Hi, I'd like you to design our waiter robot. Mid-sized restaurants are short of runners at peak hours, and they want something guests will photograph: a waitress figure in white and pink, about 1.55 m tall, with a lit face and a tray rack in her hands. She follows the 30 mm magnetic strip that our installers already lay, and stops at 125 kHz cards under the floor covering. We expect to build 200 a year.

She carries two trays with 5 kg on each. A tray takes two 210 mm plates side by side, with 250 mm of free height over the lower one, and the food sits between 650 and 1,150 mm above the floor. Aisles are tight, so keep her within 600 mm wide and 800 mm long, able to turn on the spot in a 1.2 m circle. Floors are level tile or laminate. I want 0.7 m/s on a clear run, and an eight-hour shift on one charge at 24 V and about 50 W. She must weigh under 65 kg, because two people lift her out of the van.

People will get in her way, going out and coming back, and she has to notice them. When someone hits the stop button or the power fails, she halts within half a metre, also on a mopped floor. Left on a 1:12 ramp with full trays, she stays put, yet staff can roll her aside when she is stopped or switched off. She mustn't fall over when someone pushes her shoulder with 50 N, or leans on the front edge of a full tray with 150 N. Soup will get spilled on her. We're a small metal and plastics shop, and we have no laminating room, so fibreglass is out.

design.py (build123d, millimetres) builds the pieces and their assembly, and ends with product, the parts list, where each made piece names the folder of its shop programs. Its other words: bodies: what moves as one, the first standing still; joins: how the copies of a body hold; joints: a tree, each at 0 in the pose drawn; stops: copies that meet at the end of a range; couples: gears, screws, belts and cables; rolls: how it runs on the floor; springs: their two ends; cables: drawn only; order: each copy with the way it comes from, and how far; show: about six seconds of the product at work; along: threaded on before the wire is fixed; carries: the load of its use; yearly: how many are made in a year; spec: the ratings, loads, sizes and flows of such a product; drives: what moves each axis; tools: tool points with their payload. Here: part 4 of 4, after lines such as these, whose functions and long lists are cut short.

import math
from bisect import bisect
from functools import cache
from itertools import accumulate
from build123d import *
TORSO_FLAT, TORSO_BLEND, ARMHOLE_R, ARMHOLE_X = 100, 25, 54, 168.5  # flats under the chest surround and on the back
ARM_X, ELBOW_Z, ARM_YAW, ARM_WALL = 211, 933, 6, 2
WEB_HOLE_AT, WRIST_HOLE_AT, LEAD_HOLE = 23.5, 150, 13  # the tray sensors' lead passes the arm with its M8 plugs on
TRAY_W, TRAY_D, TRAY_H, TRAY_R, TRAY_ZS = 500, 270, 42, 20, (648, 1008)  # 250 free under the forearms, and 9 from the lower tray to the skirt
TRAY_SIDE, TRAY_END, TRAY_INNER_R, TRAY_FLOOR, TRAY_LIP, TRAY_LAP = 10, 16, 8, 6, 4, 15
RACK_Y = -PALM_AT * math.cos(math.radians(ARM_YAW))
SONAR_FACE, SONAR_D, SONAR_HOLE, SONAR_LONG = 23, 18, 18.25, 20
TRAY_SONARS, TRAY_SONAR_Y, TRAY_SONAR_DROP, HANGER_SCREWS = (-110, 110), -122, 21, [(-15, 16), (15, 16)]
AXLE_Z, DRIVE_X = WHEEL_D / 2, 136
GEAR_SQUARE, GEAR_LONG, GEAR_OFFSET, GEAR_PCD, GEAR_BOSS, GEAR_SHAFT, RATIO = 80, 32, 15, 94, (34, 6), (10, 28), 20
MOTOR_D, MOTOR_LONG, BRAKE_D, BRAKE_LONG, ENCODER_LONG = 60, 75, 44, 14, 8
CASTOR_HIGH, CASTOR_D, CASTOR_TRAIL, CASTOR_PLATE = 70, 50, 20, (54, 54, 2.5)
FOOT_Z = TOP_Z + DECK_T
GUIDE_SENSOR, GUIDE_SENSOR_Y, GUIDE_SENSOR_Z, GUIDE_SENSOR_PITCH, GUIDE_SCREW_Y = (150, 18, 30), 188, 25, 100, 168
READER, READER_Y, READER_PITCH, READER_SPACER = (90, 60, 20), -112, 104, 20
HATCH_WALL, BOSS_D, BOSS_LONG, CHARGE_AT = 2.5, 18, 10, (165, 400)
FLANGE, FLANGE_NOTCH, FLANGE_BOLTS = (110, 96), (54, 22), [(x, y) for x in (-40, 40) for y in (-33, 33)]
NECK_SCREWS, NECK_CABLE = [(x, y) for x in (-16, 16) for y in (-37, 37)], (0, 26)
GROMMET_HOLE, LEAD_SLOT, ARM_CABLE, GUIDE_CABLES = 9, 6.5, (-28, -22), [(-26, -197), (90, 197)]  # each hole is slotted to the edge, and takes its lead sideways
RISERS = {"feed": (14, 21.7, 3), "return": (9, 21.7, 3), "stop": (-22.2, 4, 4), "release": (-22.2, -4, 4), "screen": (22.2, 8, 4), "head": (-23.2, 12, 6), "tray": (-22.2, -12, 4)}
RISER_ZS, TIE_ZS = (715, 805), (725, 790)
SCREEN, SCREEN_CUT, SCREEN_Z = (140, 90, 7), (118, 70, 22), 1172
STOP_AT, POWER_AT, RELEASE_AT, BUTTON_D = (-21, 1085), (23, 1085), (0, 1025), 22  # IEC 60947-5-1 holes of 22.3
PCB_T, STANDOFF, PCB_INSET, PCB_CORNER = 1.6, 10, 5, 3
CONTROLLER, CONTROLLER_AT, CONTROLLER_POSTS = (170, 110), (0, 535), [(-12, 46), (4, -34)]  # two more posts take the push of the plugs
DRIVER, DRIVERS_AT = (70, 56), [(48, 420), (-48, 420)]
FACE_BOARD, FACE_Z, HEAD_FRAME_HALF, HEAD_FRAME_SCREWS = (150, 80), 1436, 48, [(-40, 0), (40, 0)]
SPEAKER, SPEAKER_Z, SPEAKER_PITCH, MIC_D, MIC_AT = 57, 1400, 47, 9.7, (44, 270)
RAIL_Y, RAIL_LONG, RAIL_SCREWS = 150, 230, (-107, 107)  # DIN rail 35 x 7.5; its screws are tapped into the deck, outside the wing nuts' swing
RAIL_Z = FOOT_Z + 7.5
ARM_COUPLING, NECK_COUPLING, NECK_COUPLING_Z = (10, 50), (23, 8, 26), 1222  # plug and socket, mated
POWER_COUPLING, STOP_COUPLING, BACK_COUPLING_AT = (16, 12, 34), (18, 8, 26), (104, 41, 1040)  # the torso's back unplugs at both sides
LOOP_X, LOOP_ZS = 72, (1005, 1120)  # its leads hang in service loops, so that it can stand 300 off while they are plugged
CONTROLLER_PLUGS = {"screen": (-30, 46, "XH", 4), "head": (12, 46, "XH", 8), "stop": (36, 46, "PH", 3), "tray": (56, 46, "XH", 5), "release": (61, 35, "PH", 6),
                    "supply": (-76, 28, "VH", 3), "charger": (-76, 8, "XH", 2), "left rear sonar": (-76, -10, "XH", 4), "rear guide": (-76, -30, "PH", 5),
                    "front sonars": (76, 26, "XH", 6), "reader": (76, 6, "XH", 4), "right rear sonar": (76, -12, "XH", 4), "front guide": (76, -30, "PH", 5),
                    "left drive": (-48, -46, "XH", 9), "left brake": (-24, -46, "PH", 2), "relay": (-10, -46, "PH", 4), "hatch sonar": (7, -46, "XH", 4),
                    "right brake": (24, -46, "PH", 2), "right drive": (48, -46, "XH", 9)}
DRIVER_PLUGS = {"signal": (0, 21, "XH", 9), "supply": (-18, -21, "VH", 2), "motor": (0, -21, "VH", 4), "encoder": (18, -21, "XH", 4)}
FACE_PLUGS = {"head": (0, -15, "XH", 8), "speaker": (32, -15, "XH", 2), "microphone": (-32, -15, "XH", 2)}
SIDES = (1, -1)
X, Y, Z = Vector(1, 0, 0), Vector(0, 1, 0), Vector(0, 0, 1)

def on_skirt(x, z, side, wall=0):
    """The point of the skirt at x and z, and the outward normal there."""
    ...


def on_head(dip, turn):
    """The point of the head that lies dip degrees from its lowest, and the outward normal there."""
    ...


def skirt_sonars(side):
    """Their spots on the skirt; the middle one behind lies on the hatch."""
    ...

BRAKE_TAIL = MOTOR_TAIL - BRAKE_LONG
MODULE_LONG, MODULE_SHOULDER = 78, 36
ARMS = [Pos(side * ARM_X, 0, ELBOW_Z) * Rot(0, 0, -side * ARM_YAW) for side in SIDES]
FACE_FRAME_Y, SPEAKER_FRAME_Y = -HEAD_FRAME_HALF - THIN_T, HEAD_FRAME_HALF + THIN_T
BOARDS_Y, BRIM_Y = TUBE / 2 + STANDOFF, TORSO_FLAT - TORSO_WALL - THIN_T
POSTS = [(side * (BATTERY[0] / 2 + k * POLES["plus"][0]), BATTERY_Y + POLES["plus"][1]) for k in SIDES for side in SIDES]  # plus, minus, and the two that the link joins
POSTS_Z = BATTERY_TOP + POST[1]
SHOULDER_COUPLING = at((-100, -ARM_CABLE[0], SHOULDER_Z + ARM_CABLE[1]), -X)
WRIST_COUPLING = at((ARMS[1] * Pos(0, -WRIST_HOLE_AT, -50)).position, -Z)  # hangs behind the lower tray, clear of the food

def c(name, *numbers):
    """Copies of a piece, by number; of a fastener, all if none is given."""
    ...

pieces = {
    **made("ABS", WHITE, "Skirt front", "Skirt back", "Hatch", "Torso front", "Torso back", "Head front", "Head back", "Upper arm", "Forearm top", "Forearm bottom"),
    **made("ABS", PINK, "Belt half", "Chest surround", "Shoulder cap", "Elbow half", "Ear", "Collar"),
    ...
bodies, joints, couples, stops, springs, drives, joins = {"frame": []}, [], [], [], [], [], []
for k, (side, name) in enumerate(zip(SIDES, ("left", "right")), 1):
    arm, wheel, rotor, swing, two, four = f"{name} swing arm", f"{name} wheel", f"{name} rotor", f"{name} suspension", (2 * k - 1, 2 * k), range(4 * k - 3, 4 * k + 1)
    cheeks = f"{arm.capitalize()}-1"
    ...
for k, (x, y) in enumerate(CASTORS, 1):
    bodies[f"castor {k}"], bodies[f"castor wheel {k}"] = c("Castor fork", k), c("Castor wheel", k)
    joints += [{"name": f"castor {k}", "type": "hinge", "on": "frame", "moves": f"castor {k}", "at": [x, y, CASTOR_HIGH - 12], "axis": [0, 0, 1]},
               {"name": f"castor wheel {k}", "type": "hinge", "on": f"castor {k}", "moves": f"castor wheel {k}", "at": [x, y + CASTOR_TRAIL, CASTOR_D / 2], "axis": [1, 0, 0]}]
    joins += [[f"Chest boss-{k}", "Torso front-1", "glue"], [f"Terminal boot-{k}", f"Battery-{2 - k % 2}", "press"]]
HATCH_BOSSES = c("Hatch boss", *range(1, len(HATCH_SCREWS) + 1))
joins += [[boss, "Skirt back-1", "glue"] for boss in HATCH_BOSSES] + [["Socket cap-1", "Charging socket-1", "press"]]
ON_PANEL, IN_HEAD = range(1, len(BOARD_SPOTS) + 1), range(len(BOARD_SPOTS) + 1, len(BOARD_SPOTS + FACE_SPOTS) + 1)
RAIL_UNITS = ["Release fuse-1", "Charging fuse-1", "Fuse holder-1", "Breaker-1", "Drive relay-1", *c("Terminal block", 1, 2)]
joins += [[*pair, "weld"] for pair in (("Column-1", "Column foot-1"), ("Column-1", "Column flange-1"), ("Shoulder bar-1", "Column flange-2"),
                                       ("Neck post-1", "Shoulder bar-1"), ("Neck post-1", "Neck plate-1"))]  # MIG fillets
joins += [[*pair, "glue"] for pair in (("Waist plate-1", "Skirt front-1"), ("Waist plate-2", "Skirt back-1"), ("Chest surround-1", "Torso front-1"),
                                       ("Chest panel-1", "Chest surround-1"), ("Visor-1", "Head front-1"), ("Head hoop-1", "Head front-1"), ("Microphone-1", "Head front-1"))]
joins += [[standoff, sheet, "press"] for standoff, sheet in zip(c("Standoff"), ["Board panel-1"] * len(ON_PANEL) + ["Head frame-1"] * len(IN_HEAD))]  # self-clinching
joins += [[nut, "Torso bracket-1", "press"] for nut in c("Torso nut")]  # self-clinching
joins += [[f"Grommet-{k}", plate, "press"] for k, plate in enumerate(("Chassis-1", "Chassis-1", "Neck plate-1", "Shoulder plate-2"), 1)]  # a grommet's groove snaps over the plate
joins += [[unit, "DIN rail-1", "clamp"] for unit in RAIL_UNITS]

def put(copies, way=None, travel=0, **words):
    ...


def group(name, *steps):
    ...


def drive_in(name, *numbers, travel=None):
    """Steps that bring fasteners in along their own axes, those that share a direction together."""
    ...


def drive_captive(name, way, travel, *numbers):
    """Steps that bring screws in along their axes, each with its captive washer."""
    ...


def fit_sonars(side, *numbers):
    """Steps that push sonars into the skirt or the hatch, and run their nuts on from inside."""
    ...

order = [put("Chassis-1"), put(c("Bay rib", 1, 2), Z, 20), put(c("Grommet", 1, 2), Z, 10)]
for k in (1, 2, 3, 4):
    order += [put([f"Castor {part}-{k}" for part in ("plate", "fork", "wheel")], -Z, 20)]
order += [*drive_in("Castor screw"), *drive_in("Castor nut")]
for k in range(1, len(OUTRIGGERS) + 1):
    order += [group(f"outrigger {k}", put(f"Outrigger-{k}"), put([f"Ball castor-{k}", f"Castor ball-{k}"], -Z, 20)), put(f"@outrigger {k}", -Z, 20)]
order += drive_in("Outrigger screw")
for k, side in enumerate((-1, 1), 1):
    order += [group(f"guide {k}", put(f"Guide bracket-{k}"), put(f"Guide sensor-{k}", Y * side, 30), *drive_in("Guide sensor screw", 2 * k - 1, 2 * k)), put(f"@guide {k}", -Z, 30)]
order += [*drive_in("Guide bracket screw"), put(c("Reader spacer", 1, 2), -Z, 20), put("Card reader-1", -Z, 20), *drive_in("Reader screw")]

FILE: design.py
for k, side in enumerate(SIDES, 1):
    out, two, four = X * side, (2 * k - 1, 2 * k), range(4 * k - 3, 4 * k + 1)
    order += [
        group(f"pivot {k}", put(f"Pivot block-{k}"), *(put(f"Bush-{n}", X * end, 20) for n, end in zip(two, SIDES))),
        group(f"bearings {k}", put(f"Bearing housing-{k}"), *(put([f"Bearing outer ring-{n}", f"Bearing inner ring-{n}"], out, 30) for n in two),
              put(f"Circlip-{k}", out, 10), put(f"Axle-{k}", -out, 70)),
        group(f"wheel {k}", put(f"Wheel hub-{k}"), put([f"Tyre-{k}", f"Tyre band-{k}"], -out, 35)),
        group(f"drive {k}", put(f"{('Left', 'Right')[k - 1]} swing arm-1"), put(f"@bearings {k}", out, 20), *drive_in("Housing screw", *four),
              put([f"{part}-{k}" for part in ("Gearhead", "Gearhead shaft", "Gearhead pinion")], -out, 95), *drive_in("Gearhead screw", *four), *drive_in("Axle screw", k, travel=110),
              put([f"{part}-{k}" for part in ("Motor", "Motor rotor", "Brake", "Encoder")], -out, 40), *drive_in("Motor screw", *four),
              put(f"Wheel spacer-{k}", out, 25), put(f"Key-{k}", Z, 30), put(f"@wheel {k}", out, 35), *drive_in("Wheel washer", k), *drive_in("Wheel screw", k),
              put(f"@pivot {k}", Z, 40), put(f"Pivot pin-{k}", out, 75), put(f"Pivot clip-{k}", -Y, 30),
              put(f"Spring guide-{k}", Z, 20), *drive_in("Spring seat screw", k), put(f"Spring-{k}", Z, 80)),
        put(f"@drive {k}", -Z, 120), *drive_in("Pivot screw", *four), *drive_in("Stop washer", k), *drive_in("Spring guide screw", k)]
order += [
    put("Battery tray-1", Z, 60), *drive_in("Tie rod", travel=30), *drive_in("Tie nut"), *drive_in("Tray nut", travel=190),
    put(c("Pillar", 1, 2, 3, 4), Z, 200), *drive_in("Pillar screw", 1, 2, 3, 4), *drive_in("Pillar stud"), put("Middle deck-1", Z, 180), put(c("Pillar", 5, 6, 7, 8), Z, 100),
    group("column", put("Column foot-1"), put("Column-1", Z, 20), put("Column flange-1", Z, 20), put("Waist tab-1", -Y, 20), put("Waist tab-2", Y, 20)),
    group("top deck", put("Top deck-1"), put("@column", Z, 30), *drive_in("Foot bolt"), *drive_in("Foot nut"),
          put("DIN rail-1", Z, 20), *drive_in("Rail screw"), *(put(unit, Z, 80) for unit in RAIL_UNITS)),
    put("@top deck", Z, 40), *drive_in("Pillar screw", 5, 6, 7, 8),
    group("boards", put("Board panel-1"), put(c("Standoff", *ON_PANEL), -Y, 15), put([*c("Driver board", 1, 2), "Controller board-1"], Y, 20), *drive_in("Board screw", *ON_PANEL)),
    put(c("Crush sleeve", 3, 4), Y, 45), put("@boards", Y, 30), *drive_in("Panel bolt"), *drive_in("Panel washer"), *drive_in("Panel nut"), put(c("Cable tie", 1, 2), in_place="tied"),
    # The batteries go in as they are changed: from behind, over the tray's lip.
    *(put(f"Battery-{k}", path=[[0, 0, 14], [0, 220, 0]]) for k in (1, 2)), put("Battery bar-1", path=[[0, 0, 16], [0, 140, 0]]), put(c("Wing nut"), path=[[0, 0, 11], [0, 130, 0]]),
    put([*c("Ring terminal", 1, 2), "Link fuse-1"], Z, 20), *drive_in("Terminal screw"), put(c("Terminal boot", 1, 2, 3, 4), Z, 20),
    group("skirt front", put("Skirt front-1"), put(c("Skirt lug", 1, 2), Y, 170), put("Waist plate-1", Z, 20), put("Belt half-1", -Y, 130), *fit_sonars(-1, 1, 2, 3)),
    group("skirt back", put("Skirt back-1"), put(c("Rear lug", 1, 2), -Y, 260), put(HATCH_BOSSES, -Y, 260), put(c("Skirt rib", 1, 2), -Y, 20), put("Waist plate-2", Z, 20), put("Belt half-2", Y, 130),
          *fit_sonars(1, 6, 8), put("Charging socket-1", on_skirt(*CHARGE_AT, 1)[1], 30), *drive_in("Socket nut"), put("Socket cap-1", on_skirt(*CHARGE_AT, 1)[1], 15)),
    # The lugs are screwed from above: the front pair before the back is on, the rear pair with the driver standing out through the hatch.
    # Wheels and motors are changed with the robot standing, once the backs of torso and skirt are off (a motor leaves by the emptied battery bay); all else electric is served through the hatch.
    put("@skirt front", -Y, 280), *drive_captive("Lug", Z, 40, 1, 2), put("@skirt back", Y, 280), *drive_captive("Lug", Z, 420, 3, 4),
    put(c("Waist sleeve", 1, 2), Z, 30), *drive_in("Waist washer"), *drive_in("Waist screw"),
    group("hatch", put("Hatch-1"), *fit_sonars(1, 7)), put("@hatch", Y, 90), *drive_in("Hatch screw"),
    group("head frame", put("Head frame-1"), put(c("Standoff", *IN_HEAD), Y, 15), put("Face board-1", -Y, 20), *drive_in("Board screw", *IN_HEAD),
          put("Loudspeaker-1", path=[[0, -5, 0], [90, 0, 0]]), *drive_in("Speaker screw"), *drive_in("Speaker nut", travel=8)),
    group("face", put("Head front-1"), put("Visor-1", Y, 130), put("Head hoop-1", Y, 20), put("Microphone-1", on_head(*MIC_AT)[1], 15)),
    group("head", put("Neck-1"), put("@head frame", Z, 20), *drive_in("Head frame screw"), put("@face", -Y, 130), put("Head back-1", Y, 130), *drive_in("Head screw"),
          put("Ear-1", X, 30), put("Ear-2", -X, 30)),
    # The head is screwed to the shoulder frame on the bench, through the flange's notches.
    group("shoulders", put("Shoulder bar-1"), put("Column flange-2", -Z, 20), put("Shoulder plate-1", X, 70), put("Shoulder plate-2", -X, 70), put("Neck post-1", Z, 20), put("Neck plate-1", Z, 20),
          put("Grommet-3", Z, 10), put("Grommet-4", -X, 70), put("Collar-1", Z, 20), put("@head", Z, 80), *drive_in("Neck screw", travel=170)),
    put("@shoulders", Z, 30), *drive_in("Bar bolt"), *(put(f"Bar nut-{k}", path=[[0, 0, 16], [0, 2 * y, 0]]) for k, (_, y) in enumerate(FLANGE_BOLTS, 1)),
    group("rear bracket", put("Torso bracket-1"), *drive_in("Torso nut", travel=8)),
    put(c("Crush sleeve", 1, 2), Y, 45), put("@rear bracket", Y, 30), put("Torso bracket-2", -Y, 30), *drive_in("Bracket bolt"), *drive_in("Bracket nut")]
for k, side in enumerate(SIDES, 1):
    across_arm, ahead = (way.rotate(Axis.Z, -side * ARM_YAW) for way in (X, -Y))
    order += [
        group(f"arm {k}", put(f"{('Left', 'Right')[k - 1]} arm tube-1"), put(f"Bulkhead-{k}", ahead, 320), put(f"Hand plug-{k}", ahead, 100), *drive_in("Plug screw", k),
              put(f"Elbow half-{2 * k - 1}", across_arm, 40), put(f"Elbow half-{2 * k}", -across_arm, 40),
              put(f"Upper arm-{k}", Z, 250), put(f"Forearm bottom-{k}", -Z, 40), put(f"Forearm top-{k}", path=[[0, 0, 40]]), put(f"Palm saddle-{k}", Z, 20)),
        # The jaws hang slack on their outer bolts while the arm goes in; then all three are tightened.
        put([f"Shoulder jaw-{k}", f"Clamp jaw-{k}"], X * side, 60), *drive_in("Shoulder bolt", 3 * k - 2, 3 * k),
        put(f"@arm {k}", path=[[0, 0, -50], [side * 150, 0, 0]]), *drive_in("Shoulder bolt", 3 * k - 1), *drive_in("Shoulder nut", 3 * k - 2, 3 * k - 1, 3 * k),
        group(f"shoulder cap {k}", put(f"Shoulder cap-{k}"), *drive_in("Cap insert", 2 * k - 1, 2 * k, travel=85),
              put(f"Cap bracket-{k}", -X * side, 80), *drive_in("Cap screw", 2 * k - 1, 2 * k, travel=100)),
        put(f"@shoulder cap {k}", X * side, 110), *drive_in("Cap lock screw", k)]
order += [
    put("Neck coupling-1", Y, 40), put("Arm coupling-1", Y, 40),
    group("chest", put("Chest surround-1"), put("Chest panel-1", Y, 60)),
    group("front", put("Torso front-1"), put(c("Chest boss", 1, 2, 3, 4), -Y, 30), put("@chest", -Y, 60), put([*c("Side rib", 1, 2), *c("Shoulder rib", 1, 2)], Y, 20)),
    put("@front", -Y, 140), *drive_captive("Chest", Y, 220, 1, 2, 3, 4), put(["Power coupling-1", "Stop coupling-1"], Y, 80),
    # The back is wired on the bench, plugged in while it stands off, and then closed.
    group("back", put("Torso back-1"), put(["Touch screen-1", "Stop button-1", "Power switch-1", "Release button-1"], Y, 50), *drive_in("Screen screw"), *drive_in("Button nut", travel=50)),
    put("@back", Y, 150), *drive_captive("Torso", Y, 30, 1, 2, 3, 4), put("Scarf-1", in_place="tied"),
    put(c("Hand plate", 1, 2), Z, 60), *drive_in("Palm washer"), *drive_in("Palm screw"), put("Side frame-1", X, 40), put("Side frame-2", -X, 40), *drive_in("Rack bolt"), *drive_in("Rack nut", travel=12)]
for k, floor, travel in ((2, "Upper floor-1", 390), (1, "Lower floor-1", 30)):
    hangers = [put(c("Sonar hanger", 1, 2), -Z, 20), *drive_in("Hanger screw", travel=50), *drive_in("Hanger nut", travel=35), put(c("Sonar", 4, 5), -Y, 30), *drive_in("Sonar nut", 4, 5, travel=30)] if k == 1 else []
    order += [group(f"tray {k}", put(floor), put(c("Tray side", 2 * k - 1, 2 * k), Z, 20), put(c("Tray end", 2 * k - 1, 2 * k), Z, 45), *hangers),
              put(f"@tray {k}", -Y, 280), *drive_in("Tray screw", *range(4 * k - 3, 4 * k + 1), travel=travel)]
order += [put("Arm coupling-2", -Z, 30)]


def cable(d, colour, *points, ends_on="frame"):
    """A lead through those corners, each rounded; its last corner and its end may lie on a body that moves."""
    points, stations = [Vector(point) for point in points], []
    ways = [(b - a).normalized() for a, b in zip(points, points[1:])]
    for corner, before, after in zip(points[1:], ways, ways[1:]):
        back = 3.6 * d * math.tan(math.radians(before.get_angle(after)) / 2)
        stations += [(corner - before * back, before), (corner + after * back, after)]
    stations = [(points[0], ways[0]), *stations, (points[-1], ways[-1])]
    return {"d": d, "finish": f"{colour} plastic",
            "through": [[ends_on if k >= len(stations) - 3 else "frame", [round(v, 2) for v in point], [round(v, 3) for v in way]] for k, (point, way) in enumerate(stations)]}


def rise(point, z):
    """A terminal, and the corner straight above it."""
    return point, (point[0], point[1], z)


def fall(point, z):
    return rise(point, z)[::-1]


def terminal(x, side):
    return x, RAIL_Y + side * (MODULE_LONG / 2 - 8), RAIL_Z + MODULE_SHOULDER


def pole(side):
    """The mouth of a battery's ring terminal, and the corner outside it."""
    x, y = POSTS[side < 0]
    return (x + side * 17, y, POSTS_Z + 2.5), (x + side * 32, y, POSTS_Z + 2.5)


def socket(centre, plug, out, shift):
    """A socket on the board panel, and the corner that lies so far behind the robot's middle."""
    x, z = centre[0] - plug[0] + shift, centre[1] + plug[1]
    return (x, BOARDS_Y + PCB_T, z), (x, out, z)


def controller(name, out, shift=0):
    return socket(CONTROLLER_AT, CONTROLLER_PLUGS[name], out, shift)


def driver(k, name, out, shift=0):
    return socket(DRIVERS_AT[k], DRIVER_PLUGS[name], out, shift)


def face(name):
    x, z, *_ = FACE_PLUGS[name]
    return x, FACE_FRAME_Y - STANDOFF, FACE_Z + z


def riser(name):
    return [(*RISERS[name][:2], z) for z in RISER_ZS]


def right_arm(y, z):
    return (ARMS[1] * Pos(0, y, z)).position


def tail(spot, long, further, lift=0):
    """The corner behind a unit that sits in a skin, and the unit's back."""
    return spot[0] + Z * lift - spot[1] * (long + further), spot[0] + Z * lift - spot[1] * long


def coupling_end(place, far):
    return (place * Pos(0, 0, ARM_COUPLING[1] * far)).position


def to_coupling(side, y):
    """Up from the waist into the underside of a back coupling."""
    x, _, z = BACK_COUPLING_AT
    return (side * 48, y, 945), (side * x, y, z - 45), (side * x, y, z)


def service_loop(side, y, x, z, end_y, low=LOOP_ZS[0]):
    """From the top of a back coupling, up, down and up again, to the terminals of a unit in the torso's back."""
    start, top = side * BACK_COUPLING_AT[0], BACK_COUPLING_AT[2] + (POWER_COUPLING if side > 0 else STOP_COUPLING)[2]
    return *rise((start, y, top), LOOP_ZS[1]), *fall((side * LOOP_X, y, low), LOOP_ZS[1]), (x, y, low), *[(x, y, z)] * (z != low), (x, end_y, z)


MICROPHONE_WAY = [face("microphone"), (face("microphone")[0], -36, face("microphone")[2]), (-52, -36, 1400), (-52, -66, 1376), *tail(on_head(*MIC_AT), 6, 16)]

# Supply: two 12 V 22 Ah batteries in series through a 30 A link fuse, 24 V, their posts under boots; then a 10 A fuse, a 10 A breaker and the power switch to the plus block.
#   0 V on the minus block, which is bonded to the frame at the rail's screw.
#   Drive rail, 24 V, 7 A peak: plus block, drive relay, two DRV8874 drivers (6 A chips, limited to 3.5 A), 1.5 mm2. Each feeds its motor, reads its encoder,
#     and reports current and faults to the controller. It stops both drives on a fault, or when a touch holds a wheel back with 1.5 N m at steady speed; a wet tyre slips at 1.7 in reverse.
#   Stop rail, 24 V, 0.3 A: the logic rail through the stop button to the relay's coil and, by a diode, to both brakes' coils (3 W each), each kind switched by the controller.
#     The button, a blown fuse, a flat battery or the power switch cuts the drives and lets the brakes fall in.
#   Release rail, 24 V, 0.25 A: from the battery side of the main fuse, through its own 1 A fuse, to the release button. While that is held, one pole feeds the brakes' coils and the other
#     takes them to 0 V, past breaker, power switch, stop button and processor, so that a stopped or dead robot can be wheeled away. The diode keeps the drive relay off.
#   Logic rail, 24 V, 1 A: plus block to the controller, which feeds the two guide sensors. Each gives its position as 0.5 to 4.5 V, and 5 V while it sees the strip;
#     both lines are pulled down, so that a broken lead reads as no strip and stops the robot.
#   5 V, 2 A, from the controller's converter: screen, card reader, eight sonars (five ahead, three behind), encoders, face board with the microphone's amplifier, voice module and loudspeaker.
#   Charging, 28.8 V, 5 A: socket through its own 6.3 A fuse to the main fuse's load side, and to the minus block. The charger's plug bridges the third pin to 0 V, which holds the drive relay off.
#   The head unplugs at the neck, the torso's back at its two couplings, the right arm at shoulder and wrist, and all that sits in the skirt at the board panel or the rail.
charger, front, rear = on_skirt(*CHARGE_AT, 1), skirt_sonars(-1), skirt_sonars(1)
switch_y, stop_y, tray_tail = TORSO_FLAT - 36, TORSO_FLAT - 44, RACK_Y + TRAY_SONAR_Y + SONAR_LONG
under_tray, arm_lead, guide_lead = TRAY_ZS[0] - TRAY_SONAR_DROP, SHOULDER_COUPLING.position, GUIDE_SENSOR_Z + GUIDE_SENSOR[2] - 6
cables = [
    cable(3, "red", *pole(1), (92, 212, 300), (60.5, 206, 350), *fall(terminal(60.5, 1), 350)),
    cable(3, "black", *pole(-1), (-92, 212, 300), (-60.5, 206, 350), *fall(terminal(-60.5, 1), 350)),
    cable(3, "red", *rise(terminal(54, -1), 342), *fall(terminal(32, -1), 342)),
    cable(3, "red", *rise(terminal(38, 1), 376), (128, 100, 376), (128, 34, 430), (128, 34, 630), *riser("feed"), (22, 46, 860), *to_coupling(1, 46)),
    cable(3, "red", *service_loop(1, 46, POWER_AT[0] + 4, POWER_AT[1], switch_y)),
    cable(3, "red", *rise(terminal(12, 1), 382), (123, 90, 382), (123, 40, 430), (123, 40, 625), *riser("return"), (17, 42, 880), *to_coupling(1, 42)),
    cable(3, "red", *service_loop(1, 42, POWER_AT[0] - 4, POWER_AT[1], switch_y)),
    cable(3, "red", *rise(terminal(54, 1), 340), (40, 197, 340), (-62, 197, 336), *fall(terminal(-76, 1), 340)),
    cable(2, "red", *rise(terminal(-76, -1), 442), (88, 112, 442), (88, 98, 540), *controller("supply", 68, -4)[::-1]),
    cable(3, "red", *rise(terminal(16, -1), 342), *fall(terminal(-8, -1), 342)),
    cable(3, "red", *rise(terminal(62, -1), 342), *fall(terminal(84, -1), 342)),
    cable(3, "red", *rise(terminal(78, 1), 362), (100, 150, 362), *tail(charger, 16, 24, -3.2)),
    cable(3, "black", *rise(terminal(-44, 1), 400), (90, 160, 400), *tail(charger, 16, 20)),
    cable(2, "yellow", *controller("charger", 120), (118, 130, 470), *tail(charger, 16, 14, 3)),
    cable(2, "red", *rise(terminal(22, -1), 366), (100, 110, 400), (100, 110, 540), *controller("supply", 80, 4)[::-1]),
    cable(2, "black", *rise(terminal(-60, -1), 430), (94, 116, 430), (94, 104, 540), *controller("supply", 74)[::-1]),
    cable(2, "green", *rise(terminal(-53, 1), 364), *fall((RAIL_SCREWS[0], RAIL_Y, FOOT_Z + 3), 364)),
    cable(3, "grey", *rise(terminal(-18, 1), 440), (10, 125, 460), *controller("relay", 110)[::-1]),
    cable(4, "yellow", *controller("stop", 56), (-36, 56, 630), (-34, 4, 680), *riser("stop"), (-34, 8, 880), *to_coupling(-1, 38)),
    cable(4, "yellow", *service_loop(-1, 38, *STOP_AT, stop_y)),
    cable(4, "blue", *controller("release", 62), (-61, 62, 640), (-44, -4, 680), *riser("release"), (-50, 0, 850), (-50, 44, 895), *to_coupling(-1, 44)),
    cable(4, "blue", *service_loop(-1, 44, *RELEASE_AT, switch_y, RELEASE_AT[1])),
    cable(4, "grey", *controller("screen", 52), (30, 52, 620), (30, 8, 660), *riser("screen"), (30, 12, 860), *to_coupling(1, 36)),
    cable(4, "grey", *service_loop(1, 36, 10, SCREEN_Z, TORSO_FLAT - SCREEN_CUT[2])),
    cable(6, "grey", *controller("head", 60), (-12, 60, 640), (-25, 24, 685), *riser("head"), (-26, 40, 870), (-9, 36, 960), (-9, 36, 1165), (*NECK_CABLE, 1205), (*NECK_CABLE, NECK_COUPLING_Z)),
    cable(6, "grey", (*NECK_CABLE, NECK_COUPLING_Z + NECK_COUPLING[2]), (*NECK_CABLE, 1352), (0, -10, face("head")[2]), face("head")),
    cable(3, "grey", face("speaker"), (face("speaker")[0], -10, face("speaker")[2]), (8, 4, SPEAKER_Z), (8, SPEAKER_FRAME_Y - 24, SPEAKER_Z)),
    *(cable(1.2, colour, *(Vector(point) + X * shift for point in MICROPHONE_WAY)) for colour, shift in (("red", 1.25), ("black", -1.25))),
    cable(4, "black", *controller("tray", 52), (-56, 52, 625), (-46, -12, 660), *riser("tray"), (-27, -12, 940), (-78, -8, 1030), (-78, -8, 1125), (-78, arm_lead.Y, arm_lead.Z), arm_lead),
    cable(4, "black", coupling_end(SHOULDER_COUPLING, 1), (-198, arm_lead.Y, arm_lead.Z), right_arm(WEB_HOLE_AT, 180), right_arm(WEB_HOLE_AT, 40), right_arm(0, 0), right_arm(-40, -WEB_HOLE_AT), right_arm(-90, -WEB_HOLE_AT),
          right_arm(-WRIST_HOLE_AT, -17), WRIST_COUPLING.position),
    cable(4, "black", coupling_end(WRIST_COUPLING, 1), right_arm(-WRIST_HOLE_AT, under_tray - ELBOW_Z),
          (TRAY_SONARS[0] - 4, -300, under_tray), (TRAY_SONARS[0] - 4, tray_tail, under_tray)),
    cable(3, "black", (TRAY_SONARS[0] + 4, tray_tail, under_tray), (TRAY_SONARS[0] + 4, tray_tail + 30, under_tray), (0, tray_tail + 50, TRAY_ZS[0] - 3),
          (TRAY_SONARS[1], tray_tail + 30, under_tray), (TRAY_SONARS[1], tray_tail, under_tray)),
    cable(4, "grey", *controller("front guide", 52), (-108, 52, 505), (-108, -30, 470), (-26, -201, 310), (-26, -201, 240), *fall((*GUIDE_CABLES[0], GUIDE_SENSOR_Z + GUIDE_SENSOR[2]), 150)),
    cable(4, "grey", *controller("rear guide", 60), (140, 80, 450), (140, 150, 340), (140, 160, 240), (*GUIDE_CABLES[1], 160), (*GUIDE_CABLES[1], guide_lead), (GUIDE_SENSOR[0] / 2, GUIDE_CABLES[1][1], guide_lead)),
    cable(4, "grey", *controller("reader", 52), (-108, 52, 541), (-108, -30, 500), (-17, -201, 330), (-17, -201, 200), *fall((-17, READER_Y - 18, CASTOR_HIGH - READER_SPACER), 110)),
    cable(4, "black", *controller("front sonars", 52), (-118, 52, 561), (-126, -60, 480), *tail(front[0], SONAR_LONG, 36, 4)),
    *(cable(2.5, "black", *tail(a, SONAR_LONG, 16, -4)[::-1], (side * 100, -202, 296), *tail(b, SONAR_LONG, 16, 4)) for a, b, side in zip(front, front[1:], (-1, 1))),
    cable(2.5, "black", *controller("right rear sonar", 70), (-128, 120, 400), *tail(rear[0], SONAR_LONG, 20)),
    cable(2.5, "black", *controller("hatch sonar", 150), (-30, 200, 480), (20, 205, 400), *tail(rear[1], SONAR_LONG, 16)),  # slack enough to stand the hatch aside
    cable(2.5, "black", *controller("left rear sonar", 70), (156, 100, 450), (156, 130, 340), *tail(rear[2], SONAR_LONG, 20))]
for k, (side, name) in enumerate(zip(SIDES, ("left", "right"))):
    feed, back, arm, crown = (-20, -27)[k], (-41, -48)[k], f"{name} swing arm", AXLE_Z + GEAR_OFFSET
    brake_x, encoder_x = side * (DRIVE_X + BRAKE_TAIL + BRAKE_LONG / 2), side * (DRIVE_X + BRAKE_TAIL - ENCODER_LONG / 2)
    cables += [
        cable(3, "red", *rise(terminal(feed, -1), (356, 368)[k]), *[(60, 108, 362)] * (side > 0), *driver(k, "supply", 66, 2)[::-1]),
        cable(3, "black", *rise(terminal(back, -1), (412, 378)[k]), *[(56, 106, 412)] * (side > 0), *driver(k, "supply", 60, -2)[::-1]),
        cable(4, "grey", *controller(f"{name} drive", 52), *driver(k, "signal", 52)[::-1]),
        cable(5, "black", *driver(k, "motor", 86), (side * 48, 86, 258), (side * 48, -8, 258), (side * 48, -8, 165), (side * 60, 20, 140), *fall((side * 60, 0, crown + MOTOR_D / 2), 118), ends_on=arm),
        cable(3, "red", *controller(f"{name} brake", 96), (side * 24, 96, 252), (side * 24, 4, 252), (side * 30, -8, 160), (brake_x, 20, 138), *fall((brake_x, 0, crown + BRAKE_D / 2), 110), ends_on=arm),
        cable(3, "grey", *driver(k, "encoder", 52), (side * 12, 84, 330), (side * 12, 84, 262), (side * 12, -8, 262), (side * 12, -8, 160), (encoder_x, 20, 135),
              *fall((encoder_x, 0, crown + BRAKE_D / 2 - 2), 110), ends_on=arm)]

TRAY_TOPS = [(floor, [0, RACK_Y, z + TRAY_FLOOR]) for floor, z in zip(("Lower floor-1", "Upper floor-1"), TRAY_ZS)]
product = {
    "name": "Track-guided waiter robot",
    "yearly": 200,
    "pieces": pieces,
    "bodies": bodies,
    "joins": joins,
    "joints": joints,
    "couples": couples,
    "stops": stops,
    "springs": springs,
    "drives": drives,
    "rolls": {"along": [0, -1, 0], "wheels": [["left wheel", "Tyre-1"], ["right wheel", "Tyre-2"], *([f"castor wheel {k}", f"Castor wheel-{k}"] for k in (1, 2, 3, 4))]},
    "tools": [{"on": floor, "at": point, "payload_kg": 5} for floor, point in TRAY_TOPS],
    "carries": [{"on": [floor], "newtons": 50} for floor, _ in TRAY_TOPS],
    "cables": cables,
    "order": order,
    "show": [{"light": True, "seconds": 0.4}, {"move": {"roll": 700}, "seconds": 2.4}, {"light": True, "seconds": 0.8},
             {"move": {"roll": 600, **{f"castor {k}": 180 for k in (1, 2, 3, 4)}}, "seconds": 0.8}, {"move": {"roll": 0}, "seconds": 2}],
    "spec": {"grams": 55000, "size": [None, None, 1550], "volts": 24, "watts": 50, "run_hours": 8},
}
